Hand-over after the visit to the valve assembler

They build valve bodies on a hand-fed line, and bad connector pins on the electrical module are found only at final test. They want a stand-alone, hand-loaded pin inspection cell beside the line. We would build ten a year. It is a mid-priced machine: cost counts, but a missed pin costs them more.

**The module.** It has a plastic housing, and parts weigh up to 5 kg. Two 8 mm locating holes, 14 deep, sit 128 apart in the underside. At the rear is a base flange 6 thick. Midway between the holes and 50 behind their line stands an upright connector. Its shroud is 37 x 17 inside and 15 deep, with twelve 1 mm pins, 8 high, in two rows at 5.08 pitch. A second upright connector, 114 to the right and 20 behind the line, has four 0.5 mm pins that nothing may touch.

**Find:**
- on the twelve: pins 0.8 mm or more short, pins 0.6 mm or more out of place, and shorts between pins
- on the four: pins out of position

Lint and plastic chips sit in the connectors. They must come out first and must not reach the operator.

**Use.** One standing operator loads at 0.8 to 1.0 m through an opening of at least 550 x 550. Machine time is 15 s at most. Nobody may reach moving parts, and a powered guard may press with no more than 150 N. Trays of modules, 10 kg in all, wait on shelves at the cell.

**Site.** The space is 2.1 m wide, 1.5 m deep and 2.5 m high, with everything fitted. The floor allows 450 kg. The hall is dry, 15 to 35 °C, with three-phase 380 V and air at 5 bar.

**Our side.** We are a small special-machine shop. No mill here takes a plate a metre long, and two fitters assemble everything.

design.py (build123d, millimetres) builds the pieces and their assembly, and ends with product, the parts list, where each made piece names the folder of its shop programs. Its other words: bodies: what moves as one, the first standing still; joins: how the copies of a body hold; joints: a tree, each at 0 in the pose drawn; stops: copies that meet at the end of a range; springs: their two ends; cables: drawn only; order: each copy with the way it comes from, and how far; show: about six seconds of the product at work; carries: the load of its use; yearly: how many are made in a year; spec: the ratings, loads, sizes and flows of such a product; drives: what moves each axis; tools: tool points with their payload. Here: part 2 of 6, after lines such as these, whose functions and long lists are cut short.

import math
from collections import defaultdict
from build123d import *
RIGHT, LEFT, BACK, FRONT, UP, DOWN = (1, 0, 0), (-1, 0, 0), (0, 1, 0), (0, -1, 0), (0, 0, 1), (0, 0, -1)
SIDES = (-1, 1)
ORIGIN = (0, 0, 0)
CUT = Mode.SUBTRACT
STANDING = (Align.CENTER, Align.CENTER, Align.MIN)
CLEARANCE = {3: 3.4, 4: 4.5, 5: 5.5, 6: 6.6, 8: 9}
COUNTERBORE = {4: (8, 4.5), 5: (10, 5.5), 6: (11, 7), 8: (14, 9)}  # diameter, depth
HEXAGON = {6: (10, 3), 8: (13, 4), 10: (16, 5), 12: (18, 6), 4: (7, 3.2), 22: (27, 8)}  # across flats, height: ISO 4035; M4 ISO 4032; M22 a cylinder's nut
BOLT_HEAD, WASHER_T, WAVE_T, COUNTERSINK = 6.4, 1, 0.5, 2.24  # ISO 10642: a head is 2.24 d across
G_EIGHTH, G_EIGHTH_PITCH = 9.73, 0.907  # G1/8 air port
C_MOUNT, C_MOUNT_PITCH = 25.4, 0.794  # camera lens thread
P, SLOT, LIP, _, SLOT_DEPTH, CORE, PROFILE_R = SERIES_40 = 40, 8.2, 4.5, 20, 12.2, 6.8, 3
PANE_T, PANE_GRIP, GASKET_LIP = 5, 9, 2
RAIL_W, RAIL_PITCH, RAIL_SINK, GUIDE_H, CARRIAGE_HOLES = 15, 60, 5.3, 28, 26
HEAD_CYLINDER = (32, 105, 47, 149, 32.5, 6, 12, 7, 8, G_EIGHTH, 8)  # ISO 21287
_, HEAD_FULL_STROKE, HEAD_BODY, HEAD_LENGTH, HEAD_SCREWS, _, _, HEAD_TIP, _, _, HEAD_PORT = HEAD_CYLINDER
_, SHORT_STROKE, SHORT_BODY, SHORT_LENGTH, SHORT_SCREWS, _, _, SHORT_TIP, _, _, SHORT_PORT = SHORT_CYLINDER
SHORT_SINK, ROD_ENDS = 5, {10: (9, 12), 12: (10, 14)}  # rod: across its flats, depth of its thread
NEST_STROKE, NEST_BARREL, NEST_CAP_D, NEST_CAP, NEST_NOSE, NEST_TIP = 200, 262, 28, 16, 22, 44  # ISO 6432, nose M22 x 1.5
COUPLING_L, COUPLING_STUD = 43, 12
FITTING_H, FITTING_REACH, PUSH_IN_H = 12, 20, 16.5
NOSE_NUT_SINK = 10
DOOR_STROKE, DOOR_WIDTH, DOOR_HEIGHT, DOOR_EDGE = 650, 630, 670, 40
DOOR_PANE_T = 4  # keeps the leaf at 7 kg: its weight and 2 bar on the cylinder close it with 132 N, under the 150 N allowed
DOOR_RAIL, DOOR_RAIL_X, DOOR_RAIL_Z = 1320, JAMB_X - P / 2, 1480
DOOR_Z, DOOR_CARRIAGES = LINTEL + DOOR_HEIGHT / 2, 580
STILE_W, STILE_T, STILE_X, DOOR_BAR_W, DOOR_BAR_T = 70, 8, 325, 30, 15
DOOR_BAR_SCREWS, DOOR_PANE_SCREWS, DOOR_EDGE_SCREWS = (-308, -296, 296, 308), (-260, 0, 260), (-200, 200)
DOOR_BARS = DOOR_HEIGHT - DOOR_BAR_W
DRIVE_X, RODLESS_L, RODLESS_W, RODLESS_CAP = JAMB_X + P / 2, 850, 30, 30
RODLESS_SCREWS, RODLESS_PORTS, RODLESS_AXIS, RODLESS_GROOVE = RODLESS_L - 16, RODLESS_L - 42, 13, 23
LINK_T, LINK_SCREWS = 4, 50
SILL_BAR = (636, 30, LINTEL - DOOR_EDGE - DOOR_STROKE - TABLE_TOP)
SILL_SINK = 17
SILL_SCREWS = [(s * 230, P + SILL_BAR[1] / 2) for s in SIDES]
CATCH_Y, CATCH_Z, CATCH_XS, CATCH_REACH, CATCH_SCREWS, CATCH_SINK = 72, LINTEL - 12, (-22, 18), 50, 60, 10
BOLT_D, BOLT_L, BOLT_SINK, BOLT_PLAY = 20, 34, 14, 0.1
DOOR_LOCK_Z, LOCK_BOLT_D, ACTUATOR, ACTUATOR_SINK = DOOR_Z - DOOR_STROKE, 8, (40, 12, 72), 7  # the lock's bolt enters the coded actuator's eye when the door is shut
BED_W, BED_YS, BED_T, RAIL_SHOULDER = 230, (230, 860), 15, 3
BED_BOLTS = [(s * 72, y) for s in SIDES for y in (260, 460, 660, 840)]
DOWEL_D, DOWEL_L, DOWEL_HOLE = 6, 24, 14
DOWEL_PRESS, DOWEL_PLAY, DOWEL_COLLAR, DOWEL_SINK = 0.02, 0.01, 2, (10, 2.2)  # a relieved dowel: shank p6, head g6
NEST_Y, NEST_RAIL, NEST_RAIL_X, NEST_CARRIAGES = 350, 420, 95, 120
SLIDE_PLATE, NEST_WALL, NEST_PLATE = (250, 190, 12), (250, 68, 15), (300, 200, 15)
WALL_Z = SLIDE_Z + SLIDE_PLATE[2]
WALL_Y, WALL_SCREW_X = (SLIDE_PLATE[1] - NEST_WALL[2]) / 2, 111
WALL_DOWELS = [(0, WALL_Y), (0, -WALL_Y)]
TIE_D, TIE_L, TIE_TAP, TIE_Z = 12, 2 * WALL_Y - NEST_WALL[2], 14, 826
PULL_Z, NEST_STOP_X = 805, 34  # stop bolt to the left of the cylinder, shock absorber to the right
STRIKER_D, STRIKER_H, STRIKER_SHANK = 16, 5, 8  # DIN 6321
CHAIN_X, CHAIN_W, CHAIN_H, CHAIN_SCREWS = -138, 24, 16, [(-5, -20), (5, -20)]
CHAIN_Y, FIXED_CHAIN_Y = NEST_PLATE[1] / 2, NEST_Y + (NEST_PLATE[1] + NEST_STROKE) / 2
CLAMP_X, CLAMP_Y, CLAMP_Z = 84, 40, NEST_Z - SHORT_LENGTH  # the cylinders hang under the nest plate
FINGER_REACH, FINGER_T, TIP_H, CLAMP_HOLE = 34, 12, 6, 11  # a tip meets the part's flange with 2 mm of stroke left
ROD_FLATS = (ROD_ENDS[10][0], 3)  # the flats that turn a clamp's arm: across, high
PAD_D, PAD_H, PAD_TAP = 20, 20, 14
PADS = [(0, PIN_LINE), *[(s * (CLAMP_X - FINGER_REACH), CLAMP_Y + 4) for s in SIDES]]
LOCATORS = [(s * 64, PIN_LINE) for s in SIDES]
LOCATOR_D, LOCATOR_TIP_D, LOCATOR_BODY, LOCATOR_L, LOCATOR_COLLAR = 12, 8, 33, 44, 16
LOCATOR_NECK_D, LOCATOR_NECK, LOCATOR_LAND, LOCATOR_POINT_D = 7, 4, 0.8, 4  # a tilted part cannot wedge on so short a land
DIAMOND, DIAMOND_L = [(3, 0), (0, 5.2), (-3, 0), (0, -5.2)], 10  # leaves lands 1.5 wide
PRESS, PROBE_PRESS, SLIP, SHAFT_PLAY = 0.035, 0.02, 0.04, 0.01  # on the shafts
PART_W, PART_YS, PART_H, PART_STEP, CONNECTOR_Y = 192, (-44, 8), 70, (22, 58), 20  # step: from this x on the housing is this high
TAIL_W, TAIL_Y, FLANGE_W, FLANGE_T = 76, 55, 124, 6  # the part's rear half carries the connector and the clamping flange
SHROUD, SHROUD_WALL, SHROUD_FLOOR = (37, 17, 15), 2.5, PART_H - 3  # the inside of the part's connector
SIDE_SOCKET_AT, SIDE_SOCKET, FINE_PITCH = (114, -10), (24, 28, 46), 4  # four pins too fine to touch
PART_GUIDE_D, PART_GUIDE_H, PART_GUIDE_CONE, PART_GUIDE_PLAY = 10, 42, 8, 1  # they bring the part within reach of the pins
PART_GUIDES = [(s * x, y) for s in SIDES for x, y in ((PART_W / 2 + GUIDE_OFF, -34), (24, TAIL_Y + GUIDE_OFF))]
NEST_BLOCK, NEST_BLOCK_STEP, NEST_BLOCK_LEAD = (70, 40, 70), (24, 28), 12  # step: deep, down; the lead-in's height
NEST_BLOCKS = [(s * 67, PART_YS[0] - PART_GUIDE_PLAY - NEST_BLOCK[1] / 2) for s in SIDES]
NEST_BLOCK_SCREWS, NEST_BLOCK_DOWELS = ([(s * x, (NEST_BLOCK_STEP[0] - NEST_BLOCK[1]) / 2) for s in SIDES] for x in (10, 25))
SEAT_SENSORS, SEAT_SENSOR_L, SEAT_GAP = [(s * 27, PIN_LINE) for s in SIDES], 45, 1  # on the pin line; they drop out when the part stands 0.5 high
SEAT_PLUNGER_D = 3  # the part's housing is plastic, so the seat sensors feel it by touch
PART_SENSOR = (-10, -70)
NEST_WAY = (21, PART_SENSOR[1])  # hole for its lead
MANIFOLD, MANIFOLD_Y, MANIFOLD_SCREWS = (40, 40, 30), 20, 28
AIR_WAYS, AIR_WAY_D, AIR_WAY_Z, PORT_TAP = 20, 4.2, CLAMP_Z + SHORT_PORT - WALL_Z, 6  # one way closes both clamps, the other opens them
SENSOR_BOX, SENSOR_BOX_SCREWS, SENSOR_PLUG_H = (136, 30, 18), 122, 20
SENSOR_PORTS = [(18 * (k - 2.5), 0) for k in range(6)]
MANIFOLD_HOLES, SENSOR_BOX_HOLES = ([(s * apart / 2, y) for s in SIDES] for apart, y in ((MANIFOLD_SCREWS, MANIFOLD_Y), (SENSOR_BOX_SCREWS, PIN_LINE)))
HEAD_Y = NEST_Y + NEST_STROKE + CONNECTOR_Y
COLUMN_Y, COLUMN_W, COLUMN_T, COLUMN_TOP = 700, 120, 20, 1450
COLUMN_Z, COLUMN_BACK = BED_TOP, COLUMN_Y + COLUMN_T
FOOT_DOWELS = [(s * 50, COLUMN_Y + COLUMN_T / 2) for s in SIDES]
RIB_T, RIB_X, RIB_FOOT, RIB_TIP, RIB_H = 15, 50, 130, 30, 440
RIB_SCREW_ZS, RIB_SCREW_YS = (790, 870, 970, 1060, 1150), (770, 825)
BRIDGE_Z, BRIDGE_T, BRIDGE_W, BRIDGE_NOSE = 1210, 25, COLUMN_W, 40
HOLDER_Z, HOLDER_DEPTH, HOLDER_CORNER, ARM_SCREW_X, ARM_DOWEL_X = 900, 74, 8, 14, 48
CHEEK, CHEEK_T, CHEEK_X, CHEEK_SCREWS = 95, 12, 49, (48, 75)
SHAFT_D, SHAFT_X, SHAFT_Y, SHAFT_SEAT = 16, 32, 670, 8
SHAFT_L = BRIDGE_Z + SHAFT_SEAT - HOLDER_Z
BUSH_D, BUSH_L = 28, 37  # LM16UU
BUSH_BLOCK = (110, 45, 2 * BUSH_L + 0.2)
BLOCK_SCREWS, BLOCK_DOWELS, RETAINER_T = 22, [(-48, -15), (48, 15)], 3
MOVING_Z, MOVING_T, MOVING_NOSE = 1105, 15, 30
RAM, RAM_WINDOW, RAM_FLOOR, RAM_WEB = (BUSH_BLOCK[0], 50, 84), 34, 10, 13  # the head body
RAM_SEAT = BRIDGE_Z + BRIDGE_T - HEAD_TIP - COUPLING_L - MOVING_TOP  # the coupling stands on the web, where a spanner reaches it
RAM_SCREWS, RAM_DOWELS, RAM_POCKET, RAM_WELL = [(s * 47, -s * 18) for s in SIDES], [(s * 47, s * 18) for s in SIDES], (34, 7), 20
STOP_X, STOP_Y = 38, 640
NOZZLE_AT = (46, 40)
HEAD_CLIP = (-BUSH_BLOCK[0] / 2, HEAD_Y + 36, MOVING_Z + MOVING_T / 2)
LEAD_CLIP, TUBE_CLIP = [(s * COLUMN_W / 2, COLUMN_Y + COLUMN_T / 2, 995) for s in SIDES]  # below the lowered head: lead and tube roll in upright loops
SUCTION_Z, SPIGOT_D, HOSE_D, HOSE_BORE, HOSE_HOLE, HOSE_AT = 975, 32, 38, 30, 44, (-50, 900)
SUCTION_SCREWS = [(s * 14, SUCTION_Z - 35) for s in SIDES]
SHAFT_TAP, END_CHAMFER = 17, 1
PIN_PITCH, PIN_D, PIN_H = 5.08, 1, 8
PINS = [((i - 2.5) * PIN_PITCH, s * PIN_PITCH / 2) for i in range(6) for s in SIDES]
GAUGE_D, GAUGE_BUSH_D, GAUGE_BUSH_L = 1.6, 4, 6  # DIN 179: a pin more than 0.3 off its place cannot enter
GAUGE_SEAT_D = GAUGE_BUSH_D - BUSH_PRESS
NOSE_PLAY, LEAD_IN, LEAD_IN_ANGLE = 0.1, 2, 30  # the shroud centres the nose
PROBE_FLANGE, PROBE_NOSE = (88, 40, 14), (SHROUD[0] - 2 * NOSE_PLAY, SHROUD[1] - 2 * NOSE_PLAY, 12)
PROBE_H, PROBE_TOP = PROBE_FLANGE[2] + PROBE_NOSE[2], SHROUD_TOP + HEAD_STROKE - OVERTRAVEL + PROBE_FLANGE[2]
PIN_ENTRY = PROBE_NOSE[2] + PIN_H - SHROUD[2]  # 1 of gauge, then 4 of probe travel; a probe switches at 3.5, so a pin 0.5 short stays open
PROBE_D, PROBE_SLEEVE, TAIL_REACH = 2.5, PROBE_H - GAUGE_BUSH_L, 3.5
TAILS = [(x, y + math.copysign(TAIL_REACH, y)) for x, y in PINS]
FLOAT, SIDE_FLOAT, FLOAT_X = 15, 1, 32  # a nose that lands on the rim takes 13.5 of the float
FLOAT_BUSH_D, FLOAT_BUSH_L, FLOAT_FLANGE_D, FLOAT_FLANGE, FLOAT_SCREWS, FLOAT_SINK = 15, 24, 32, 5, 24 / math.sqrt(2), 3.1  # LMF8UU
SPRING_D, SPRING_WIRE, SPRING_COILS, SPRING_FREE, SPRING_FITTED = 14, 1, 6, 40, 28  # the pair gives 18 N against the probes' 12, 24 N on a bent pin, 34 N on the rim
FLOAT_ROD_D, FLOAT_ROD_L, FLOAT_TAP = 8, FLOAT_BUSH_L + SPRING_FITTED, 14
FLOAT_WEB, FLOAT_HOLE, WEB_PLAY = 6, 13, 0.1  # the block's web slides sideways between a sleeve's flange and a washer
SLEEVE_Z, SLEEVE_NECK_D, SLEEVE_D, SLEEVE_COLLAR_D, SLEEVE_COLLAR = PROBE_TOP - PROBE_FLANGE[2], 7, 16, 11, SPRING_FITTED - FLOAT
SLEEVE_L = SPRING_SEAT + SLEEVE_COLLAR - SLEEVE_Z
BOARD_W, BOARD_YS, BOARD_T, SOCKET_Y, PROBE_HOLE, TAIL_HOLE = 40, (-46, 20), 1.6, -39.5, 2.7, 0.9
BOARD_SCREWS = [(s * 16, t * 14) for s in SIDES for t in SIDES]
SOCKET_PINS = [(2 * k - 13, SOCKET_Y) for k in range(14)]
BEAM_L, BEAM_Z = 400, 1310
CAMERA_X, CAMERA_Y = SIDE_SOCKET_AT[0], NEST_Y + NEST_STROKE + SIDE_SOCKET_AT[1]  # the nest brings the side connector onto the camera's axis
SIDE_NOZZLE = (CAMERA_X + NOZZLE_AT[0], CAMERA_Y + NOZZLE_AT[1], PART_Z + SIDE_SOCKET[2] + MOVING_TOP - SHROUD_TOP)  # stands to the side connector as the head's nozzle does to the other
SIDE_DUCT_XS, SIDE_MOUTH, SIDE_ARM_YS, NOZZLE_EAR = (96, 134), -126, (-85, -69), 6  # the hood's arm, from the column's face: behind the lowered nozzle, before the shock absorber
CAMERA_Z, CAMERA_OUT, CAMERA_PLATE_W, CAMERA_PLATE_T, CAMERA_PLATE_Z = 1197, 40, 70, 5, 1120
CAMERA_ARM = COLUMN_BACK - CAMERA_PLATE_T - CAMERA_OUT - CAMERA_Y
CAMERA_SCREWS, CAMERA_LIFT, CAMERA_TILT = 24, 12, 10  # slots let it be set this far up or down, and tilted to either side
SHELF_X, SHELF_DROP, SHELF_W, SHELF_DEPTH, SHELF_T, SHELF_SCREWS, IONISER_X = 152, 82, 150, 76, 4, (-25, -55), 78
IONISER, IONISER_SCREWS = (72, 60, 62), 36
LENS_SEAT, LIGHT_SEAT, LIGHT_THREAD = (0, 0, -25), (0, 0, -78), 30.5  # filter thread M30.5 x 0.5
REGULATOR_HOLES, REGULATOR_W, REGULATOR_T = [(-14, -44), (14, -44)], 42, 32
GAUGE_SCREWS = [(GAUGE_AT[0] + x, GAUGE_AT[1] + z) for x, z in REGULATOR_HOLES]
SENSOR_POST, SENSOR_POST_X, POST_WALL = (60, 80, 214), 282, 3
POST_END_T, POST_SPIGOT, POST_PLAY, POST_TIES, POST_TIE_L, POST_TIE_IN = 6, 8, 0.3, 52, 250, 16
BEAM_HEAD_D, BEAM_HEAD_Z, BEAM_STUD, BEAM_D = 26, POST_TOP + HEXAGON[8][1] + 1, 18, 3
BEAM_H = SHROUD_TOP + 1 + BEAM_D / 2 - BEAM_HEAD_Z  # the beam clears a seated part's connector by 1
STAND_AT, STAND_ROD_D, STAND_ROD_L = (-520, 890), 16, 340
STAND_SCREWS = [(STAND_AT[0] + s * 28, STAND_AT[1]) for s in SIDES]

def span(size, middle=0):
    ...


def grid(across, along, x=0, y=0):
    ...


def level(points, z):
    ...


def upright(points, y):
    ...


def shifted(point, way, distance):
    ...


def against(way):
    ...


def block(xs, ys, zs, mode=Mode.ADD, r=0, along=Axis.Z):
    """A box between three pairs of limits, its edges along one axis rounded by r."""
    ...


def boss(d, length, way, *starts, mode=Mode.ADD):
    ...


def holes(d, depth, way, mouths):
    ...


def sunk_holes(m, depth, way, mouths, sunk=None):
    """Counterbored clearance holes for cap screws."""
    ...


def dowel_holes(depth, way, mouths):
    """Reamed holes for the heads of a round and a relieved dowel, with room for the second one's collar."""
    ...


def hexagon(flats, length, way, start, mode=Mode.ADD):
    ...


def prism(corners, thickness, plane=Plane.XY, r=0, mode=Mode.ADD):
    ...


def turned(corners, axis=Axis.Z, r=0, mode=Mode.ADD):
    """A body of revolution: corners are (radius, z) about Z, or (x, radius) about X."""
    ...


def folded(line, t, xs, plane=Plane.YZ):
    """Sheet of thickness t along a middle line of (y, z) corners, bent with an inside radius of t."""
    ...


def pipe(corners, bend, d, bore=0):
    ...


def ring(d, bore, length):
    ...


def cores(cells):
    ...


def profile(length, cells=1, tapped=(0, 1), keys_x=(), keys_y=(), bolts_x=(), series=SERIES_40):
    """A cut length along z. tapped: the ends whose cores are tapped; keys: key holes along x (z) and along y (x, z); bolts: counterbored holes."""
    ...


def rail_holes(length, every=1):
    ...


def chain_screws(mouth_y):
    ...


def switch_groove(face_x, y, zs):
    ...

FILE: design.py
def make_compact_body(sizes):
    bore, _, side, length, spacing, m, rod, _, _, port, port_z = sizes
    with BuildPart() as body:
        block(span(side), span(side), (0, length), r=4)
        holes(bore, length - 4 * port_z, UP, [(0, 0, 2 * port_z)])
        holes(rod + 0.1, 2 * port_z, DOWN, [(0, 0, length)])
        if sizes == HEAD_CYLINDER:
            holes(m, 12, DOWN, level(grid(spacing, spacing), length))
        else:
            sunk_holes(m, length, DOWN, level(grid(spacing, spacing), length), SHORT_SINK)
            holes(COUNTERBORE[m][0], SHORT_SINK, UP, level(grid(spacing, spacing), 0))
        holes(port, port_z - 1, BACK, [(0, -side / 2, z) for z in (port_z, length - port_z)])
        for s in SIDES:
            switch_groove(s * side / 2, 0, (0, length))
    return body.part


def make_compact_rod(sizes):
    bore, stroke, _, length, _, _, rod, tip, m, _, port_z = sizes
    flats, thread = ROD_ENDS[rod]
    with BuildPart() as piston:
        boss(bore - 0.1, length - 4 * port_z - stroke, UP, (0, 0, 2 * port_z))
        boss(rod, length + tip - 2 * port_z, UP, (0, 0, 2 * port_z))
        for s in SIDES:
            block((s * (flats - 0.1) / 2, s * rod), span(rod), (length + tip - ROD_FLATS[1] - 0.5, length + tip), CUT)
        holes(m, thread, DOWN, [(0, 0, length + tip)])
    return piston.part


def make_nest_cylinder():
    with BuildPart() as body:
        boss(21.5, NEST_BARREL, DOWN, ORIGIN)
        for z in (-NEST_CAP, -NEST_BARREL):
            block(span(NEST_CAP_D), span(NEST_CAP_D), (z, z + NEST_CAP), r=6)
        boss(NEST_NOSE, COLUMN_T, UP, ORIGIN)
        barrel = (NEST_CAP - NEST_BARREL, -NEST_CAP)
        block((10, NEST_CAP_D / 2 + 6), span(8), barrel)  # switch rail
        switch_groove(NEST_CAP_D / 2 + 6, 0, barrel)
        holes(20, NEST_BARREL - 2 * NEST_CAP, DOWN, [(0, 0, -NEST_CAP)])
        holes(8.1, NEST_CAP + COLUMN_T, UP, [(0, 0, -NEST_CAP)])
        holes(G_EIGHTH, 7, FRONT, [(0, NEST_CAP_D / 2, z) for z in span(NEST_BARREL - NEST_CAP, -NEST_BARREL / 2)])
    return body.part


def make_nest_cylinder_rod():
    with BuildPart() as rod:
        boss(19.9, NEST_BARREL - 2 * NEST_CAP - NEST_STROKE - 1, DOWN, (0, 0, -NEST_CAP - NEST_STROKE))
        boss(8, NEST_TIP + NEST_CAP + NEST_STROKE, DOWN, (0, 0, NEST_TIP))
    return rod.part


def make_door_cylinder():
    inside = RODLESS_L - 2 * RODLESS_CAP
    with BuildPart() as body:
        block(span(RODLESS_W), (0, GUIDE_H), span(RODLESS_L), r=2)
        holes(20, inside, UP, [(0, RODLESS_AXIS, -inside / 2)])
        block(span(6), (RODLESS_AXIS, GUIDE_H), span(inside), CUT)
        sunk_holes(5, GUIDE_H, FRONT, [(0, GUIDE_H, z) for z in span(RODLESS_SCREWS)], 3.5)
        holes(5, 5, LEFT, [(RODLESS_W / 2, RODLESS_AXIS, z) for z in span(RODLESS_PORTS)])
        switch_groove(RODLESS_W / 2, RODLESS_GROOVE, span(RODLESS_L))
    return body.part


def make_door_cylinder_slider():
    piston, top = RODLESS_L - 2 * RODLESS_CAP - DOOR_STROKE, GUIDE_H + STILE_T
    with BuildPart() as slider:
        boss(19.9, piston, UP, (0, RODLESS_AXIS, -piston / 2))
        block(span(5.8), (RODLESS_AXIS, top), span(36))
        block(span(RODLESS_W), (GUIDE_H + 0.3, top), span(80))
        holes(5, 7, FRONT, [(0, top, z) for z in span(LINK_SCREWS)])
    return slider.part


def make_fitting(thread):
    with BuildPart() as fitting:
        boss(thread, 4 if thread == 5 else 6, DOWN, ORIGIN)
        hexagon(round(thread + 3), 5, UP, ORIGIN)
        boss(round(thread + 3), 20, UP, ORIGIN)
        boss(6, 27, UP, ORIGIN)
        boss(7.5 if thread == 5 else 11, FITTING_REACH, RIGHT, (0, 0, FITTING_H))
    return fitting.part


def make_push_in_fitting():
    with BuildPart() as fitting:
        turned([(0, -4), (2.5, -4), (2.5, 0), (4.9, 0), (4.9, PUSH_IN_H - 2), (4, PUSH_IN_H - 2), (4, PUSH_IN_H), (0, PUSH_IN_H)])
        hexagon(10, 4, UP, ORIGIN)
        Hole(1.25)
    return fitting.part


def make_port_silencer():
    with BuildPart() as silencer:
        turned([(0, -4), (2.5, -4), (2.5, 0), (3.5, 0), (3.5, 3), (2.5, 12), (0, 12)])
        hexagon(8, 3, UP, ORIGIN)
    return silencer.part


def make_floating_coupling():
    with BuildPart() as coupling:
        turned([(0, -COUPLING_STUD), (4, -COUPLING_STUD), (4, 0), (6, 0), (6, 8), (12, 10), (12, 28), (0, 28)])
        hexagon(14, COUPLING_L - 28, UP, (0, 0, 28))
        holes(8, COUPLING_STUD + 2, DOWN, [(0, 0, COUPLING_L)])
    return coupling.part


# ---------------------------------------------------------------- lift door


def make_door_stile():
    points = [p for z in span(DOOR_CARRIAGES) for p in grid(CARRIAGE_HOLES, CARRIAGE_HOLES, DOOR_RAIL_X - STILE_X, z)]
    points += [(x - STILE_X, z) for x in DOOR_BAR_SCREWS[2:] for z in span(DOOR_BARS)]
    with BuildPart() as stile:
        block(span(STILE_W), (0, STILE_T), span(DOOR_HEIGHT))
        holes(CLEARANCE[4], STILE_T, BACK, upright(points, 0))
        holes(5, STILE_T, BACK, [(DOOR_RAIL_X - STILE_X, 0, z) for z in span(LINK_SCREWS)])
    return stile.part


def make_door_bar():
    with BuildPart() as bar:
        Box(DOOR_WIDTH, DOOR_BAR_T, DOOR_BAR_W)
        holes(4, DOOR_BAR_T, BACK, [(x, -DOOR_BAR_T / 2, 0) for x in DOOR_BAR_SCREWS + DOOR_PANE_SCREWS])
        holes(CLEARANCE[4], DOOR_BAR_W, DOWN, [(x, 0, DOOR_BAR_W / 2) for x in DOOR_EDGE_SCREWS])
    return bar.part


def make_door_pane():
    with BuildPart() as sheet:
        block(span(DOOR_WIDTH), span(DOOR_HEIGHT), (0, DOOR_PANE_T), r=2)
        holes(5.5, DOOR_PANE_T, UP, [(x, y, 0) for x in DOOR_PANE_SCREWS for y in span(DOOR_BARS)])
    return sheet.part


def make_door_edge():
    with BuildPart() as edge:
        block(span(DOOR_WIDTH), (-DOOR_BAR_T / 2 - PANE_T, DOOR_BAR_T / 2), (-DOOR_EDGE, 0), r=3, along=Axis.X)
        block(span(DOOR_WIDTH), (-9.5, 4.5), (3 - DOOR_EDGE, -14), CUT, r=3, along=Axis.X)
        holes(4, 12, DOWN, [(x, 0, 0) for x in DOOR_EDGE_SCREWS])
    return edge.part


def make_door_link():
    with BuildPart() as link:
        block(span(P + 24), span(LINK_SCREWS + 24), (0, LINK_T), r=4)
        holes(CLEARANCE[5], LINK_T, UP, level(grid(P, LINK_SCREWS), 0))
    return link.part


def make_sill_bar():
    with BuildPart() as bar:
        Box(*SILL_BAR, align=STANDING)
        for d, depth in ((CLEARANCE[6], SILL_BAR[2]), (19, SILL_SINK)):
            holes(d, depth, DOWN, [(x, 0, SILL_BAR[2]) for x, _ in SILL_SCREWS])
    return bar.part


def make_catch_block():
    with BuildPart() as guide:
        block(CATCH_XS, (0, CATCH_REACH), span(CATCH_SCREWS + 20))
        holes(BOLT_D, CATCH_XS[1] - CATCH_XS[0], RIGHT, [(CATCH_XS[0], CATCH_Y - P, 0)])  # carries the bolt under the door's weight
        holes(4, 13, RIGHT, [(CATCH_XS[0], y, z) for y, z in grid(SHORT_SCREWS, SHORT_SCREWS, CATCH_Y - P)])
        sunk_holes(6, CATCH_REACH, FRONT, [(0, CATCH_REACH, z) for z in span(CATCH_SCREWS)], CATCH_SINK)
    return guide.part


def catch_bolt_outline():
    r = (BOLT_D - BOLT_PLAY) / 2
    return [(r - END_CHAMFER, BOLT_L), (r, BOLT_L - END_CHAMFER), (r, 0)]


def make_catch_bolt():
    with BuildPart() as bolt:
        turned([(0, BOLT_L), *catch_bolt_outline(), (0, 0)])
        sunk_holes(6, BOLT_L, DOWN, [(0, 0, BOLT_L)], BOLT_SINK)
    return bolt.part


def make_door_lock():
    y = GUIDE_H - ACTUATOR[1] / 2
    with BuildPart() as lock:  # drawn with its bolt back, as while the door is open
        block(span(34), (0, 38), span(120), r=3, along=Axis.Y)
        sunk_holes(4, 38, FRONT, [(0, 38, z) for z in span(CATCH_SCREWS)], 8)
        holes(LOCK_BOLT_D + 1, 14, LEFT, [(17, y, 0)])
        boss(LOCK_BOLT_D, 13, RIGHT, (3, y, 0))
    return lock.part


def make_door_actuator():
    width, t, height = ACTUATOR
    with BuildPart() as actuator:
        block(span(width), (-t, 0), span(height), r=3, along=Axis.Y)
        sunk_holes(5, t, BACK, [(0, -t, z) for z in span(LINK_SCREWS)], ACTUATOR_SINK)
        block((-width / 2, 14 - width / 2), span(LOCK_BOLT_D + 1, -t / 2), span(LOCK_BOLT_D + 4), CUT)  # eye for the lock's bolt
    return actuator.part


# ---------------------------------------------------------------- nest


def carriage_screws():
    return [p for x, y in grid(2 * NEST_RAIL_X, NEST_CARRIAGES) for p in grid(CARRIAGE_HOLES, CARRIAGE_HOLES, x, y)]


def rail_screws():
    return [(s * NEST_RAIL_X, NEST_Y + NEST_STROKE / 2 + y) for s in SIDES for y in rail_holes(NEST_RAIL)]


def make_bed_plate():
    seat = BED_T - RAIL_SHOULDER
    with BuildPart() as bed:
        block(span(BED_W), BED_YS, (0, seat), r=5)
        block(span(2 * NEST_RAIL_X - RAIL_W), BED_YS, (seat, BED_T))  # the rails lie against its shoulders
        holes(4, seat, UP, level(rail_screws(), 0))
        sunk_holes(8, BED_T, DOWN, level(BED_BOLTS, BED_T))
        dowel_holes(BED_T, DOWN, level(FOOT_DOWELS, BED_T))
        sunk_holes(8, BED_T, UP, [(s * SHAFT_X, COLUMN_Y + COLUMN_T / 2, 0) for s in SIDES])
        sunk_holes(6, BED_T, UP, [(s * RIB_X, y, 0) for s in SIDES for y in RIB_SCREW_YS])
    return bed.part


def make_slide_plate():
    t = SLIDE_PLATE[2]
    with BuildPart() as plate:
        Box(*SLIDE_PLATE, align=STANDING)
        sunk_holes(4, t, DOWN, level(carriage_screws(), t))
        sunk_holes(5, t, UP, level(grid(2 * WALL_SCREW_X, 2 * WALL_Y), 0))
        holes(4, t, UP, level(MANIFOLD_HOLES + SENSOR_BOX_HOLES, 0))
        dowel_holes(t, DOWN, level(WALL_DOWELS, t))
    return plate.part


def nest_wall(windows, pulled):
    width, height, t = NEST_WALL
    with BuildPart() as wall:
        Box(width, t, height, align=STANDING)
        for xs in windows:
            block(xs, span(t), (8, height - 18), CUT, r=7, along=Axis.Y)
        for way, z in ((UP, 0), (DOWN, height)):
            holes(5, 14, way, [(x, 0, z) for x in span(2 * WALL_SCREW_X)])
            holes(DOWEL_D, DOWEL_HOLE, way, [(0, 0, z)])
        ties = [(x, t / 2 if pulled else -t / 2, TIE_Z - WALL_Z) for x in span(2 * WALL_SCREW_X)]
        sunk_holes(5, t, FRONT if pulled else BACK, ties)
        if pulled:
            holes(8, t, FRONT, [(0, t / 2, PULL_Z - WALL_Z)])
            holes(STRIKER_SHANK, t, FRONT, [(x, t / 2, PULL_Z - WALL_Z) for x in span(2 * NEST_STOP_X)])
    return wall.part


def make_nest_front_wall():
    return nest_wall([(-97, -10), (10, 97)], False)


def make_nest_rear_wall():
    return nest_wall([(-97, -48), (48, 97)], True)


def tapped_rod(d, length, m, depth):
    with BuildPart() as rod:
        Cylinder(d / 2, length, align=STANDING)
        chamfer(rod.edges().filter_by(GeomType.CIRCLE), END_CHAMFER / 2)
        holes(m, depth, UP, [ORIGIN])
        holes(m, depth, DOWN, [(0, 0, length)])
    return rod.part


def make_nest_tie():
    return tapped_rod(TIE_D, TIE_L, 5, TIE_TAP)


def make_striker():
    with BuildPart() as button:
        boss(STRIKER_D, STRIKER_H, UP, ORIGIN)
        boss(STRIKER_SHANK + DOWEL_PRESS, STRIKER_SHANK, DOWN, ORIGIN)
        ends = button.edges().filter_by(GeomType.CIRCLE).sort_by(Axis.Z)
        chamfer([ends[0], ends[-1]], 0.6)
    return button.part


def make_chain_end():
    with BuildPart() as link:  # the chain leaves it toward +y
        block(span(CHAIN_W), (-30, 0), (0, CHAIN_H))
        block(span(CHAIN_W - 5), (-30, 0), (2, CHAIN_H - 2), CUT)
        block(span(CHAIN_W - 5), (-30, -12), (2, CHAIN_H), CUT)
        holes(CLEARANCE[4], 2, UP, level(CHAIN_SCREWS, 0))
    return link.part


def about(middle, points):
    return [(middle[0] + x, middle[1] + y) for x, y in points]


def make_nest_plate():
    t = NEST_PLATE[2]
    with BuildPart() as plate:
        block(span(NEST_PLATE[0]), span(NEST_PLATE[1]), (0, t), r=4)
        sunk_holes(5, t, DOWN, level(grid(2 * WALL_SCREW_X, 2 * WALL_Y), t))
        holes(CLEARANCE[6], t, UP, level(PADS, 0))
        holes(LOCATOR_D, t, UP, level(LOCATORS, 0))
        dowel_holes(t, UP, level(WALL_DOWELS, 0))
        holes(CLEARANCE[4], t, UP, level(PART_GUIDES, 0))
        holes(8, t, UP, level(SEAT_SENSORS, 0))  # M8 x 1
        holes(4, t, UP, level(chain_screws(CHAIN_Y), 0))
        holes(11, t, UP, level([NEST_WAY], 0))
        holes(CLEARANCE[4], t, UP, [(x, PART_SENSOR[1], 0) for x in span(20, PART_SENSOR[0])])
        for s in SIDES:
            holes(4, t, UP, level(grid(SHORT_SCREWS, SHORT_SCREWS, s * CLAMP_X, CLAMP_Y), 0))
            holes(CLAMP_HOLE, t, UP, [(s * CLAMP_X, CLAMP_Y, 0)])
        for middle in NEST_BLOCKS:
            holes(5, t, UP, level(about(middle, NEST_BLOCK_SCREWS), 0))
            dowel_holes(t, DOWN, level(about(middle, NEST_BLOCK_DOWELS), t))
    return plate.part


def make_nest_block():
    """The part slides down its lead-in and its back face onto the pins."""
    width, depth, height = NEST_BLOCK
    tread, lead = height - NEST_BLOCK_STEP[1], NEST_BLOCK_LEAD * math.tan(math.radians(LEAD_IN_ANGLE))
    with BuildPart() as guide:
        Box(*NEST_BLOCK, align=STANDING)
        block(span(width), (-depth / 2, NEST_BLOCK_STEP[0] - depth / 2), (tread, height), CUT)
        prism([(depth / 2, height), (depth / 2 - lead, height), (depth / 2, height - NEST_BLOCK_LEAD)], width, Plane.YZ.offset(-width / 2), mode=CUT)
        sunk_holes(5, tread, DOWN, level(NEST_BLOCK_SCREWS, tread))
        holes(DOWEL_D, DOWEL_HOLE, UP, level(NEST_BLOCK_DOWELS, 0))
    return guide.part


def make_rest_pad():
    with BuildPart() as pad:
        Cylinder(PAD_D / 2, PAD_H, align=STANDING)
        chamfer(pad.edges().sort_by(Axis.Z)[-1], END_CHAMFER)
        holes(6, PAD_TAP, UP, [ORIGIN])
    return pad.part


def locator_outline():
    shank, collar, tip, seat = (LOCATOR_D + PRESS) / 2, LOCATOR_COLLAR / 2, (LOCATOR_TIP_D - SLIP) / 2, NEST_PLATE[2]
    land, neck = LOCATOR_BODY + LOCATOR_NECK, LOCATOR_NECK_D / 2
    head = [(LOCATOR_POINT_D / 2, LOCATOR_L), (tip, land + LOCATOR_LAND), (tip, land), (neck, land), (neck, LOCATOR_BODY)]
    return [*head, (tip + 1, LOCATOR_BODY), (collar, LOCATOR_BODY - 2), (collar, seat), (shank, seat), (shank, 2), (shank - 0.5, 0)]


def make_locating_pin():
    with BuildPart() as pin:
        turned([(0, LOCATOR_L), *locator_outline(), (0, 0)])
    return pin.part


def make_two_way_pin():
    with BuildPart() as pin:
        add(make_locating_pin())
        with BuildSketch(Plane.XY.offset(LOCATOR_L)):
            Rectangle(LOCATOR_COLLAR, LOCATOR_COLLAR)
            Polygon(*DIAMOND, align=None, mode=CUT)
        extrude(amount=-DIAMOND_L, mode=CUT)
    return pin.part


def part_guide_outline():
    return [(1, PART_GUIDE_H), (PART_GUIDE_D / 2, PART_GUIDE_H - PART_GUIDE_CONE)]


def make_part_guide():
    with BuildPart() as guide:
        turned([(0, PART_GUIDE_H), *part_guide_outline(), (PART_GUIDE_D / 2, 0), (0, 0)])
        holes(4, PAD_TAP, UP, [ORIGIN])
    return guide.part


def make_seat_sensor():
    with BuildPart() as sensor:
        boss(8, SEAT_SENSOR_L, DOWN, (0, 0, PAD_H - SEAT_GAP))
        boss(SEAT_PLUNGER_D, SEAT_GAP, DOWN, (0, 0, PAD_H))  # the plunger as a seated part presses it; free, it stands 1 higher
        hexagon(*HEXAGON[8], UP, ORIGIN)
    return sensor.part


def make_clamp_arm():
    with BuildPart() as arm:
        block((-FINGER_REACH - 8, 10), span(20), (0, FINGER_T), r=4)
        block(span(ROD_FLATS[0]), span(20), (0, ROD_FLATS[1]), CUT)
        holes(CLEARANCE[6], FINGER_T, UP, [ORIGIN])
        holes(5, FINGER_T, UP, [(-FINGER_REACH, 0, 0)])
    return arm.part


def make_clamp_tip():
    with BuildPart() as tip:
        turned([(0, -TIP_H), (6, -TIP_H), (7, 0), (2.5, 0), (2.5, 10), (0, 10)])
    return tip.part


def make_part_sensor():
    with BuildPart() as sensor:
        block(span(34), span(20), (0, 62), r=3, along=Axis.Y)
        boss(12, 1.5, BACK, (0, 10, 40))
        holes(4, 8, UP, [(x, 0, 0) for x in span(20)])
    return sensor.part


def make_nest_manifold():
    width, _, height = MANIFOLD
    with BuildPart() as manifold:
        Box(*MANIFOLD, align=STANDING)
        holes(AIR_WAY_D, width, RIGHT, [(-width / 2, y, AIR_WAY_Z) for y in span(AIR_WAYS)])
        holes(AIR_WAY_D, height - AIR_WAY_Z, DOWN, manifold_ports(UP))
        for way in (LEFT, RIGHT, UP):
            holes(5, PORT_TAP, against(way), manifold_ports(way))
        holes(CLEARANCE[4], height, UP, [(x, 0, 0) for x in span(MANIFOLD_SCREWS)])
    return manifold.part


def manifold_ports(way, middle=0, base=0):
    """The two mouths in the face that looks this way: the feeds on top, a clamp on each side."""
    return [(way[0] * MANIFOLD[0] / 2, y, base + (MANIFOLD[2] if way == UP else AIR_WAY_Z)) for y in span(AIR_WAYS, middle)]


def make_sensor_box():
    length, width, height = SENSOR_BOX
    with BuildPart() as box:
        block(span(length), span(width), (0, height), r=6)
        boss(10, SENSOR_PLUG_H, UP, *level(SENSOR_PORTS, height))  # M8 sockets with their plugs
        holes(CLEARANCE[4], height, UP, [(x, 0, 0) for x in span(SENSOR_BOX_SCREWS)])
    return box.part


def make_workpiece_module():
    floor, rim, (side_x, side_y), (side_w, side_d, side_h) = SHROUD_FLOOR, SHROUD_FLOOR + SHROUD[2], SIDE_SOCKET_AT, SIDE_SOCKET
    with BuildPart() as module:
        block(span(PART_W), PART_YS, (0, PART_STEP[1]), r=6)
        block((10 - PART_W / 2, PART_STEP[0]), PART_YS, (0, PART_H), r=10)
        block(span(TAIL_W), (0, TAIL_Y), (0, PART_H), r=8)
        block(span(FLANGE_W), (0, TAIL_Y), (0, FLANGE_T), r=6)
        boss(12, 24, UP, *[(x, -34, PART_H) for x in (-70, -32, -10, 12)])  # sensor domes
        boss(24, 14, UP, *[(x, -26, PART_STEP[1]) for x in (42, 76)])  # solenoid caps
        block(span(SHROUD[0] + 2 * SHROUD_WALL), span(SHROUD[1] + 2 * SHROUD_WALL, CONNECTOR_Y), (PART_H, rim), r=4)
        block(span(SHROUD[0]), span(SHROUD[1], CONNECTOR_Y), (floor, rim), CUT, r=2)
        boss(PIN_D, PIN_H, UP, *[(x, y + CONNECTOR_Y, floor) for x, y in PINS])
        block((0, side_x + side_w / 2), span(side_d, side_y), (side_h / 2, side_h), r=4)
        block(span(side_w - 2 * SHROUD_WALL, side_x), span(side_d - 2 * SHROUD_WALL, side_y), (side_h - SHROUD[2], side_h), CUT, r=2)
        boss(PIN_D / 2, PIN_H, UP, *[(side_x, side_y + (k - 1.5) * FINE_PITCH, side_h - SHROUD[2]) for k in range(4)])
        holes(LOCATOR_TIP_D, 14, UP, level(LOCATORS, 0))
    return module.part


# ---------------------------------------------------------------- column and head


def make_column_plate():
    arms = (HOLDER_Z + BRIDGE_T / 2, BRIDGE_Z + BRIDGE_T / 2)
    with BuildPart() as plate:
        block(span(COLUMN_W), (0, COLUMN_T), (0, COLUMN_TOP - COLUMN_Z))
        holes(8, 19, UP, [(s * SHAFT_X, COLUMN_T / 2, 0) for s in SIDES])
        holes(DOWEL_D, DOWEL_HOLE, UP, [(x, y - COLUMN_Y, 0) for x, y in FOOT_DOWELS])
        with Locations((0, 0, -COLUMN_Z)):
            sunk_holes(6, COLUMN_T, BACK, [(s * RIB_X, 0, z) for s in SIDES for z in RIB_SCREW_ZS])
            sunk_holes(8, COLUMN_T, FRONT, [(s * ARM_SCREW_X, COLUMN_T, z) for s in SIDES for z in arms])
            sunk_holes(6, COLUMN_T, FRONT, [(s * CHEEK_X, COLUMN_T, BRIDGE_Z + BRIDGE_T + z) for s in SIDES for z in CHEEK_SCREWS])
            holes(DOWEL_D, COLUMN_T, BACK, [(s * ARM_DOWEL_X, 0, z) for s in SIDES for z in arms])
            holes(CLEARANCE[8], COLUMN_T, BACK, upright(grid(2 * SHAFT_X, P, 0, BEAM_Z), 0))
            holes(4, COLUMN_T, BACK, upright(SUCTION_SCREWS + GAUGE_SCREWS, 0))
            holes(40, NOSE_NUT_SINK, BACK, [(0, 0, PULL_Z)])
            for d, x, z in ((NEST_NOSE + 0.5, 0, PULL_Z), (10, -NEST_STOP_X, PULL_Z), (12, NEST_STOP_X, PULL_Z), (SPIGOT_D + 1, 0, SUCTION_Z)):
                holes(d, COLUMN_T, BACK, [(x, 0, z)])
            for (x, y, z), way in ((LEAD_CLIP, RIGHT), (TUBE_CLIP, LEFT)):
                holes(5, 14, way, [(x, y - COLUMN_Y, z)])
    return plate.part


def make_column_rib():
    with BuildPart() as rib:
        prism([(0, 0), (RIB_FOOT, 0), (RIB_FOOT, RIB_TIP), (RIB_TIP, RIB_H), (0, RIB_H)], RIB_T, Plane.YZ.offset(-RIB_T / 2))
        holes(6, 16, BACK, [(0, 0, z - COLUMN_Z) for z in RIB_SCREW_ZS])
        holes(6, 16, UP, [(0, y - COLUMN_BACK, 0) for y in RIB_SCREW_YS])
    return rib.part


def arm_holes():
    """Screws and dowels in the edge that meets the column."""
    holes(8, 19, FRONT, [(s * ARM_SCREW_X, COLUMN_Y - HEAD_Y, BRIDGE_T / 2) for s in SIDES])
    dowel_holes(DOWEL_HOLE, FRONT, [(s * ARM_DOWEL_X, COLUMN_Y - HEAD_Y, BRIDGE_T / 2) for s in SIDES])


def shafts(z):
    return [(s * SHAFT_X, SHAFT_Y - HEAD_Y, z) for s in SIDES]


def make_bridge():
    half = [(BRIDGE_W / 2 - 32, -BRIDGE_NOSE), (BRIDGE_W / 2, 0), (BRIDGE_W / 2, COLUMN_Y - HEAD_Y)]
    with BuildPart() as bridge:
        prism(half + [(-x, y) for x, y in reversed(half)], BRIDGE_T)
        holes(27, BRIDGE_T, UP, [ORIGIN])
        sunk_holes(6, BRIDGE_T, UP, level(grid(HEAD_SCREWS, HEAD_SCREWS), 0) + [(s * CHEEK_X, COLUMN_Y - HEAD_Y - y, 0) for s in SIDES for y in CHEEK_SCREWS])
        sunk_holes(8, BRIDGE_T, DOWN, shafts(BRIDGE_T))
        holes(SHAFT_D, SHAFT_SEAT, UP, shafts(0))
        arm_holes()
    return bridge.part


def make_bridge_cheek():
    with BuildPart() as cheek:
        prism([(0, 0), (0, CHEEK), (-18, CHEEK), (-CHEEK, 18), (-CHEEK, 0)], CHEEK_T, Plane.YZ.offset(-CHEEK_T / 2))
        holes(6, 16, FRONT, [(0, 0, z) for z in CHEEK_SCREWS])
        holes(6, 16, UP, [(0, -y, 0) for y in CHEEK_SCREWS])
    return cheek.part


def make_shaft_holder():
    with BuildPart() as holder:
        block(span(BRIDGE_W), (COLUMN_Y - HEAD_Y - HOLDER_DEPTH, COLUMN_Y - HEAD_Y), (0, BRIDGE_T))
        chamfer(holder.edges().filter_by(Axis.Z).group_by(Axis.Y)[0], HOLDER_CORNER)  # room for the clamp arms to swing
        holes(SHAFT_D, BRIDGE_T, UP, shafts(0))
        holes(10, BRIDGE_T, UP, [(-STOP_X, STOP_Y - HEAD_Y, 0)])
        holes(12, BRIDGE_T, UP, [(STOP_X, STOP_Y - HEAD_Y, 0)])  # M12 x 1
        arm_holes()
    return holder.part

def make_guide_shaft():
    with BuildPart() as shaft:
        Cylinder((SHAFT_D - SHAFT_PLAY) / 2, SHAFT_L, align=STANDING)  # g6
        chamfer(shaft.edges().filter_by(GeomType.CIRCLE), END_CHAMFER)
        holes(8, SHAFT_TAP, DOWN, [(0, 0, SHAFT_L)])
    return shaft.part


def make_ball_bushing():
    with BuildPart() as bush:
        add(ring(BUSH_D, SHAFT_D + 0.04, BUSH_L))
        chamfer(bush.edges().filter_by(GeomType.CIRCLE), 0.6)
    return bush.part


def make_bush_block():
    height = BUSH_BLOCK[2]
    with BuildPart() as housing:
        Box(*BUSH_BLOCK, align=STANDING)
        holes(BUSH_D, height, UP, [(s * SHAFT_X, 0, 0) for s in SIDES])
        holes(6, 16, UP, level(grid(BLOCK_SCREWS, BLOCK_SCREWS), 0))
        holes(DOWEL_D, DOWEL_HOLE, UP, level(BLOCK_DOWELS, 0))
        holes(5, 12, DOWN, [(0, y, height) for y in span(BLOCK_SCREWS)])
    return housing.part


def make_bush_retainer():
    with BuildPart() as plate:
        block(span(BUSH_BLOCK[0]), span(BUSH_BLOCK[1]), (0, RETAINER_T), r=2)
        holes(SHAFT_D + 2, RETAINER_T, UP, [(s * SHAFT_X, 0, 0) for s in SIDES])
        holes(CLEARANCE[5], RETAINER_T, UP, [(0, y, 0) for y in span(BLOCK_SCREWS)])
    return plate.part


def float_screws():
    return [p for s in SIDES for p in grid(FLOAT_SCREWS, FLOAT_SCREWS, s * FLOAT_X)]


def make_moving_plate():
    with BuildPart() as plate:
        block(span(BUSH_BLOCK[0]), (-MOVING_NOSE, SHAFT_Y - HEAD_Y + BUSH_BLOCK[1] / 2), (0, MOVING_T), r=3)
        holes(SHAFT_D + 2, MOVING_T, UP, shafts(0))
        sunk_holes(6, MOVING_T, UP, level(RAM_SCREWS + grid(BLOCK_SCREWS, BLOCK_SCREWS, 0, SHAFT_Y - HEAD_Y), 0))
        dowel_holes(MOVING_T, DOWN, level(RAM_DOWELS, MOVING_T))
        dowel_holes(MOVING_T, DOWN, [(x, y + SHAFT_Y - HEAD_Y, MOVING_T) for x, y in BLOCK_DOWELS])
        holes(FLOAT_BUSH_D, MOVING_T, UP, [(s * FLOAT_X, 0, 0) for s in SIDES])
        holes(3, MOVING_T, UP, level(float_screws(), 0))
        holes(5, 14, RIGHT, [(HEAD_CLIP[0], HEAD_CLIP[1] - HEAD_Y, MOVING_T / 2)])
        holes(8, MOVING_T, UP, [(*NOZZLE_AT, 0)])
    return plate.part


def make_head_body():
    """Takes the cylinder's push to the moving plate, and houses the float bushes and the ends of their rods."""
    depth, height, floats = RAM[1], RAM[2], [(s * FLOAT_X, 0, 0) for s in SIDES]
    with BuildPart() as body:
        Box(*RAM, align=STANDING)
        block(span(RAM_WINDOW), span(depth), (RAM_SEAT, height), CUT)
        block(span(RAM_WINDOW), span(depth), (RAM_FLOOR, RAM_SEAT - RAM_WEB), CUT, r=7, along=Axis.Y)
        holes(8, RAM_WEB, DOWN, [(0, 0, RAM_SEAT)])
        holes(*RAM_POCKET, UP, floats)
        holes(RAM_WELL, height, UP, floats)
        holes(6, 16, UP, level(RAM_SCREWS, 0))
        holes(DOWEL_D, DOWEL_HOLE, UP, level(RAM_DOWELS, 0))
    return body.part


def make_shock_absorber(top):
    """Drawn pressed in as far as the stop bolt allows, with 3 of its stroke left."""
    with BuildPart() as absorber:
        turned([(0, -18), (6, -18), (6, top - 10), (2, top - 10), (2, top - 7), (5, top - 7), (5, top), (0, top)])
        hexagon(14, 4, UP, ORIGIN)
    return absorber.part


def make_blow_nozzle():
    with BuildPart() as nozzle:  # its tube is bent to aim at the connector while the head is up
        boss(8, 12, DOWN, ORIGIN)
        hexagon(12, 16, UP, ORIGIN)
        Hole(1)
        pipe([(0, 0, -12), (0, 0, -54), (-1.4, -1.2, -57)], 10, 4, 2)
    return nozzle.part


def sleeve_outline():
    collar, flange, neck, seat, web = SLEEVE_COLLAR_D / 2, SLEEVE_D / 2, SLEEVE_NECK_D / 2, SLEEVE_L - SLEEVE_COLLAR, FLOAT_WEB + WEB_PLAY
    return [(collar - 0.3, SLEEVE_L), (collar, SLEEVE_L - 0.3), (collar, seat), (flange, seat), (flange, web), (neck, web), (neck, 0.3), (neck - 0.3, 0)]


def make_float_sleeve():
    with BuildPart() as sleeve:
        turned([(0, SLEEVE_L), *sleeve_outline(), (0, 0)])
        Hole(CLEARANCE[4] / 2)
        holes(FLOAT_ROD_D, SLEEVE_COLLAR, DOWN, [(0, 0, SLEEVE_L)])
    return sleeve.part


def make_float_rod():
    return tapped_rod(FLOAT_ROD_D - SHAFT_PLAY, FLOAT_ROD_L, 4, FLOAT_TAP)


def make_float_bush():
    screws = grid(FLOAT_SCREWS, FLOAT_SCREWS)
    with BuildPart() as bush:
        boss(FLOAT_BUSH_D, FLOAT_BUSH_L - FLOAT_FLANGE, DOWN, ORIGIN)
        chamfer(bush.edges().sort_by(Axis.Z)[0], 0.3)
        boss(FLOAT_FLANGE_D, FLOAT_FLANGE, UP, ORIGIN)
        Hole((FLOAT_ROD_D + SLIP) / 2)
        holes(3.5, FLOAT_FLANGE, UP, level(screws, 0))
        holes(6, FLOAT_SINK, DOWN, level(screws, FLOAT_FLANGE))
    return bush.part


def make_centring_ring():
    return ring(FLOAT_HOLE, SLEEVE_NECK_D, FLOAT_WEB)  # soft foam: it gives as the shroud pushes the block aside, and brings it back to the middle


def make_float_washer():
    return ring(SLEEVE_D, 4.3, WASHER_T)


def make_float_spring():
    return ring(SPRING_D, SPRING_D - 2 * SPRING_WIRE, SPRING_FITTED)  # the room that the coil takes


def make_probe_block():
    flange, floats = PROBE_FLANGE[2], [(s * FLOAT_X, 0, 0) for s in SIDES]
    with BuildPart() as gauge:
        block(span(PROBE_FLANGE[0]), span(PROBE_FLANGE[1]), (-flange, 0), r=4)
        block(span(PROBE_NOSE[0]), span(PROBE_NOSE[1]), (LEAD_IN - PROBE_H, -flange), r=3)
        extrude(gauge.faces().sort_by(Axis.Z)[0], LEAD_IN, taper=LEAD_IN_ANGLE)
        holes(FLOAT_HOLE, flange, DOWN, floats)
        holes(SLEEVE_D + 2 * SIDE_FLOAT, flange - FLOAT_WEB, DOWN, floats)
        holes(3, flange, DOWN, level(BOARD_SCREWS, 0))
        holes(PROBE_D, PROBE_H, DOWN, level(PINS, 0))
        holes(GAUGE_SEAT_D, GAUGE_BUSH_L, UP, level(PINS, -PROBE_H))
    return gauge.part


def make_gauge_bush():
    with BuildPart() as bush:
        add(ring(GAUGE_BUSH_D, GAUGE_D, GAUGE_BUSH_L))
        chamfer(bush.edges().group_by(Axis.Z)[-1], 0.3)  # its sharp end faces the pins
    return bush.part


def make_test_probe():
    with BuildPart() as probe:
        boss(PROBE_D, PROBE_SLEEVE + 3, UP, (0, 0, -PROBE_SLEEVE))  # pressed in until it stands on its gauge bush
        boss(PROBE_D + PROBE_PRESS, 4, DOWN, ORIGIN)  # press ring
        boss(1.3, PROBE_H - PIN_ENTRY, DOWN, ORIGIN)  # the plunger as a pin presses it; free, it stands 4 lower
        pipe([(0, 0, 2), (0, 0, 4.5), (TAIL_REACH, 0, 4.5), (TAIL_REACH, 0, 0.1)], 1, 0.6)  # the tail of the switch contact
    return probe.part


def make_probe_board():
    with BuildPart() as board:
        block(span(BOARD_W), BOARD_YS, (0, BOARD_T))
        holes(3.2, BOARD_T, UP, level(BOARD_SCREWS, 0))
        holes(PROBE_HOLE, BOARD_T, UP, level(PINS, 0))
        holes(TAIL_HOLE, BOARD_T, UP, level(TAILS, 0))
        holes(0.75, BOARD_T, UP, level(SOCKET_PINS, 0))
    return board.part


def make_probe_socket():
    with BuildPart() as socket:  # JST PH, fourteen ways, side entry, with its plug
        block(span(29.9), (-6.3, 1.4), (0, 4.8))
        block(span(28), (-9, -6.3), (0.4, 4.5))
        boss(0.5, 3.4, DOWN, *[(x, 0, 0) for x, _ in SOCKET_PINS])
    return socket.part


def make_suction_hood():
    """Its arm leads to a second mouth behind the side connector, and carries that connector's nozzle."""
    (left, right), (near, far) = SIDE_DUCT_XS, SIDE_ARM_YS
    x, y, z = SIDE_NOZZLE[0], SIDE_NOZZLE[1] - COLUMN_Y, SIDE_NOZZLE[2] - SUCTION_Z
    with BuildPart() as hood:
        block(span(44), (-86, 0), span(44), r=6, along=Axis.Y)
        block(span(44), (-6, 0), (-44, 0), r=3, along=Axis.Y)
        boss(SPIGOT_D, COLUMN_T + 30, BACK, ORIGIN)
        block((0, right), (near, far), span(44))
        block((left, right), (SIDE_MOUTH, far), span(44))
        prism([(left + 8, 20), (right, 20), (x + 9, z - 19), (x + 9, z), (x - 9, z)], 8, Plane.XZ.offset(100))
        block(span(18, x), (y - 9, -100), (z - NOZZLE_EAR, z))
        holes(CLEARANCE[8], NOZZLE_EAR, DOWN, [(x, y, z)])
        block((0, right - 2), (near + 2, far - 2), span(38), CUT)
        block((left + 2, right - 2), (SIDE_MOUTH, far - 2), span(38), CUT)
        block(span(38), (-86, -4), span(38), CUT, r=4, along=Axis.Y)
        holes(SPIGOT_D - 5, COLUMN_T + 34, BACK, [(0, -4, 0)])
        holes(CLEARANCE[4], 6, FRONT, [(x, 0, z - SUCTION_Z) for x, z in SUCTION_SCREWS])
    return hood.part


def make_regulator():
    with BuildPart() as regulator:
        block(span(REGULATOR_W), (-REGULATOR_T, 0), (-54, 22), r=3, along=Axis.Y)
        boss(58, 22, FRONT, (0, -REGULATOR_T, 0))
        holes(52, 2, BACK, [(0, -REGULATOR_T - 22, 0)])
        boss(28, 34, UP, (0, -REGULATOR_T / 2, 22))
        holes(CLEARANCE[4], REGULATOR_T, FRONT, upright(REGULATOR_HOLES, 0))
    return regulator.part


# ---------------------------------------------------------------- camera beam and table sensors


def make_camera_beam():
    return profile(BEAM_L, 2, (), keys_y=[(x, CAMERA_X + COLUMN_W / 2) for x in cores(2)])


def make_camera_arm():
    return profile(CAMERA_ARM, 2)


def make_camera_plate():
    pivot = CAMERA_Z - BEAM_Z + CAMERA_SCREWS / 2
    with BuildPart() as plate:
        block(span(CAMERA_PLATE_W), (-CAMERA_PLATE_T, 0), (CAMERA_PLATE_Z - BEAM_Z, P + CAMERA_LIFT), r=4, along=Axis.Y)
        holes(CLEARANCE[4], CAMERA_PLATE_T, FRONT, [(0, 0, pivot)])
        with BuildSketch(Plane.XZ):
            with Locations(*[(0, z) for z in cores(2)]):
                SlotCenterToCenter(2 * CAMERA_LIFT, CLEARANCE[8], rotation=90)
            with BuildLine(mode=Mode.PRIVATE):
                swing = CenterArc((0, pivot), CAMERA_SCREWS, -90 - CAMERA_TILT, 2 * CAMERA_TILT)
            SlotArc(swing, CAMERA_PLATE_T)
        extrude(amount=CAMERA_PLATE_T, mode=CUT)
    return plate.part


def make_camera_body():
    with BuildPart() as body:
        block(span(40), (-CAMERA_OUT - 20, 0), span(50))
        chamfer(body.edges(), 3)
        holes(4, 8, FRONT, [(0, 0, z) for z in span(CAMERA_SCREWS)])
        holes(C_MOUNT, 8, UP, [shifted(LENS_SEAT, FRONT, CAMERA_OUT)])
    return body.part


def make_camera_lens():
    with BuildPart() as lens:
        turned([(0, -25), (15, -25), (15, -32), (19, -34), (19, -56), (18, -58), (18, -78), (0, -78)])
        boss(C_MOUNT, 5, UP, LENS_SEAT)
        holes(LIGHT_THREAD, 6, UP, [LIGHT_SEAT])
    return lens.part


def make_ring_light():
    with BuildPart() as light:
        turned([(14, -74), (LIGHT_THREAD / 2, -74), (LIGHT_THREAD / 2, -78), (34, -78), (34, -92), (28, -92), (14, -86)])
    return light.part


def make_ioniser_shelf():
    t = SHELF_T
    with BuildPart() as shelf:
        folded([(SHELF_SCREWS[1] - 12, -t / 2), (0, -t / 2), (0, -SHELF_DROP - t / 2), (SHELF_W, -SHELF_DROP - t / 2)], t, span(SHELF_DEPTH))
        holes(CLEARANCE[6], t, DOWN, [(P / 2, y, 0) for y in SHELF_SCREWS])
        holes(CLEARANCE[4], t, DOWN, [(0, y, -SHELF_DROP) for y in span(IONISER_SCREWS, IONISER_X)])
    return shelf.part


def make_ioniser():
    width, depth, height = IONISER
    with BuildPart() as ioniser:
        Box(*IONISER, align=STANDING)
        fillet(ioniser.edges(), 4)
        for s in SIDES:  # louvres: the air comes in at the back and leaves at the front
            for z in (-14, 0, 14):
                block(span(width - 20), (s * (depth / 2 - 3), s * depth / 2), span(3, height / 2 + z), CUT)
        holes(4, 11, UP, [(x, 0, 0) for x in span(IONISER_SCREWS)])
    return ioniser.part


def make_sensor_post():
    width, depth, length = SENSOR_POST
    with BuildPart() as post:
        with BuildSketch():
            RectangleRounded(width, depth, POST_WALL)
            Rectangle(width - 2 * POST_WALL, depth - 2 * POST_WALL, mode=CUT)
        extrude(amount=length)
    return post.part


def make_post_end():
    """Its spigot centres the tube; two tie rods draw a pair of them and the tube down onto the table."""
    height = POST_END_T + POST_SPIGOT
    with BuildPart() as plate:
        block(*map(span, SENSOR_POST[:2]), (0, POST_END_T), r=POST_WALL)
        block(*(span(size - 2 * (POST_WALL + POST_PLAY)) for size in SENSOR_POST[:2]), (POST_END_T, height), r=POST_WALL)
        holes(CLEARANCE[6], height, UP, [(0, y, 0) for y in span(POST_TIES)])
        holes(8, height, UP, [ORIGIN])
    return plate.part


def make_beam_sensor():
    r = BEAM_HEAD_D / 2
    with BuildPart() as sensor:
        turned([(0, -BEAM_STUD), (4, -BEAM_STUD), (4, 0), (r, 0), (r, 20), (4, 38), (0, 38)])
        holes(BEAM_D, 2, LEFT, [(r, 0, BEAM_H)])
    return sensor.part


def make_stand_foot():
    with BuildPart() as foot:
        block(span(76), span(50), (0, 8), r=6)
        boss(40, 70, UP, ORIGIN)
        holes(STAND_ROD_D + 0.1, 70, UP, [(0, 0, 8)])
        holes(CLEARANCE[6], 8, UP, [(x - STAND_AT[0], 0, 0) for x, _ in STAND_SCREWS])
        holes(5, 20, FRONT, [(0, 0, 45)])
    return foot.part


def make_stand_rod():
    with BuildPart() as rod:
        Cylinder(STAND_ROD_D / 2, STAND_ROD_L, align=STANDING)
    return rod.part


def make_fixed_code_reader():
    with BuildPart() as reader:
        block((-24, 32), span(40), span(52), r=5, along=Axis.X)
        Hole(STAND_ROD_D / 2 + 0.05)
        holes(5, 20, FRONT, [ORIGIN])
        holes(24, 2, LEFT, [(32, 0, 0)])
    return reader.part
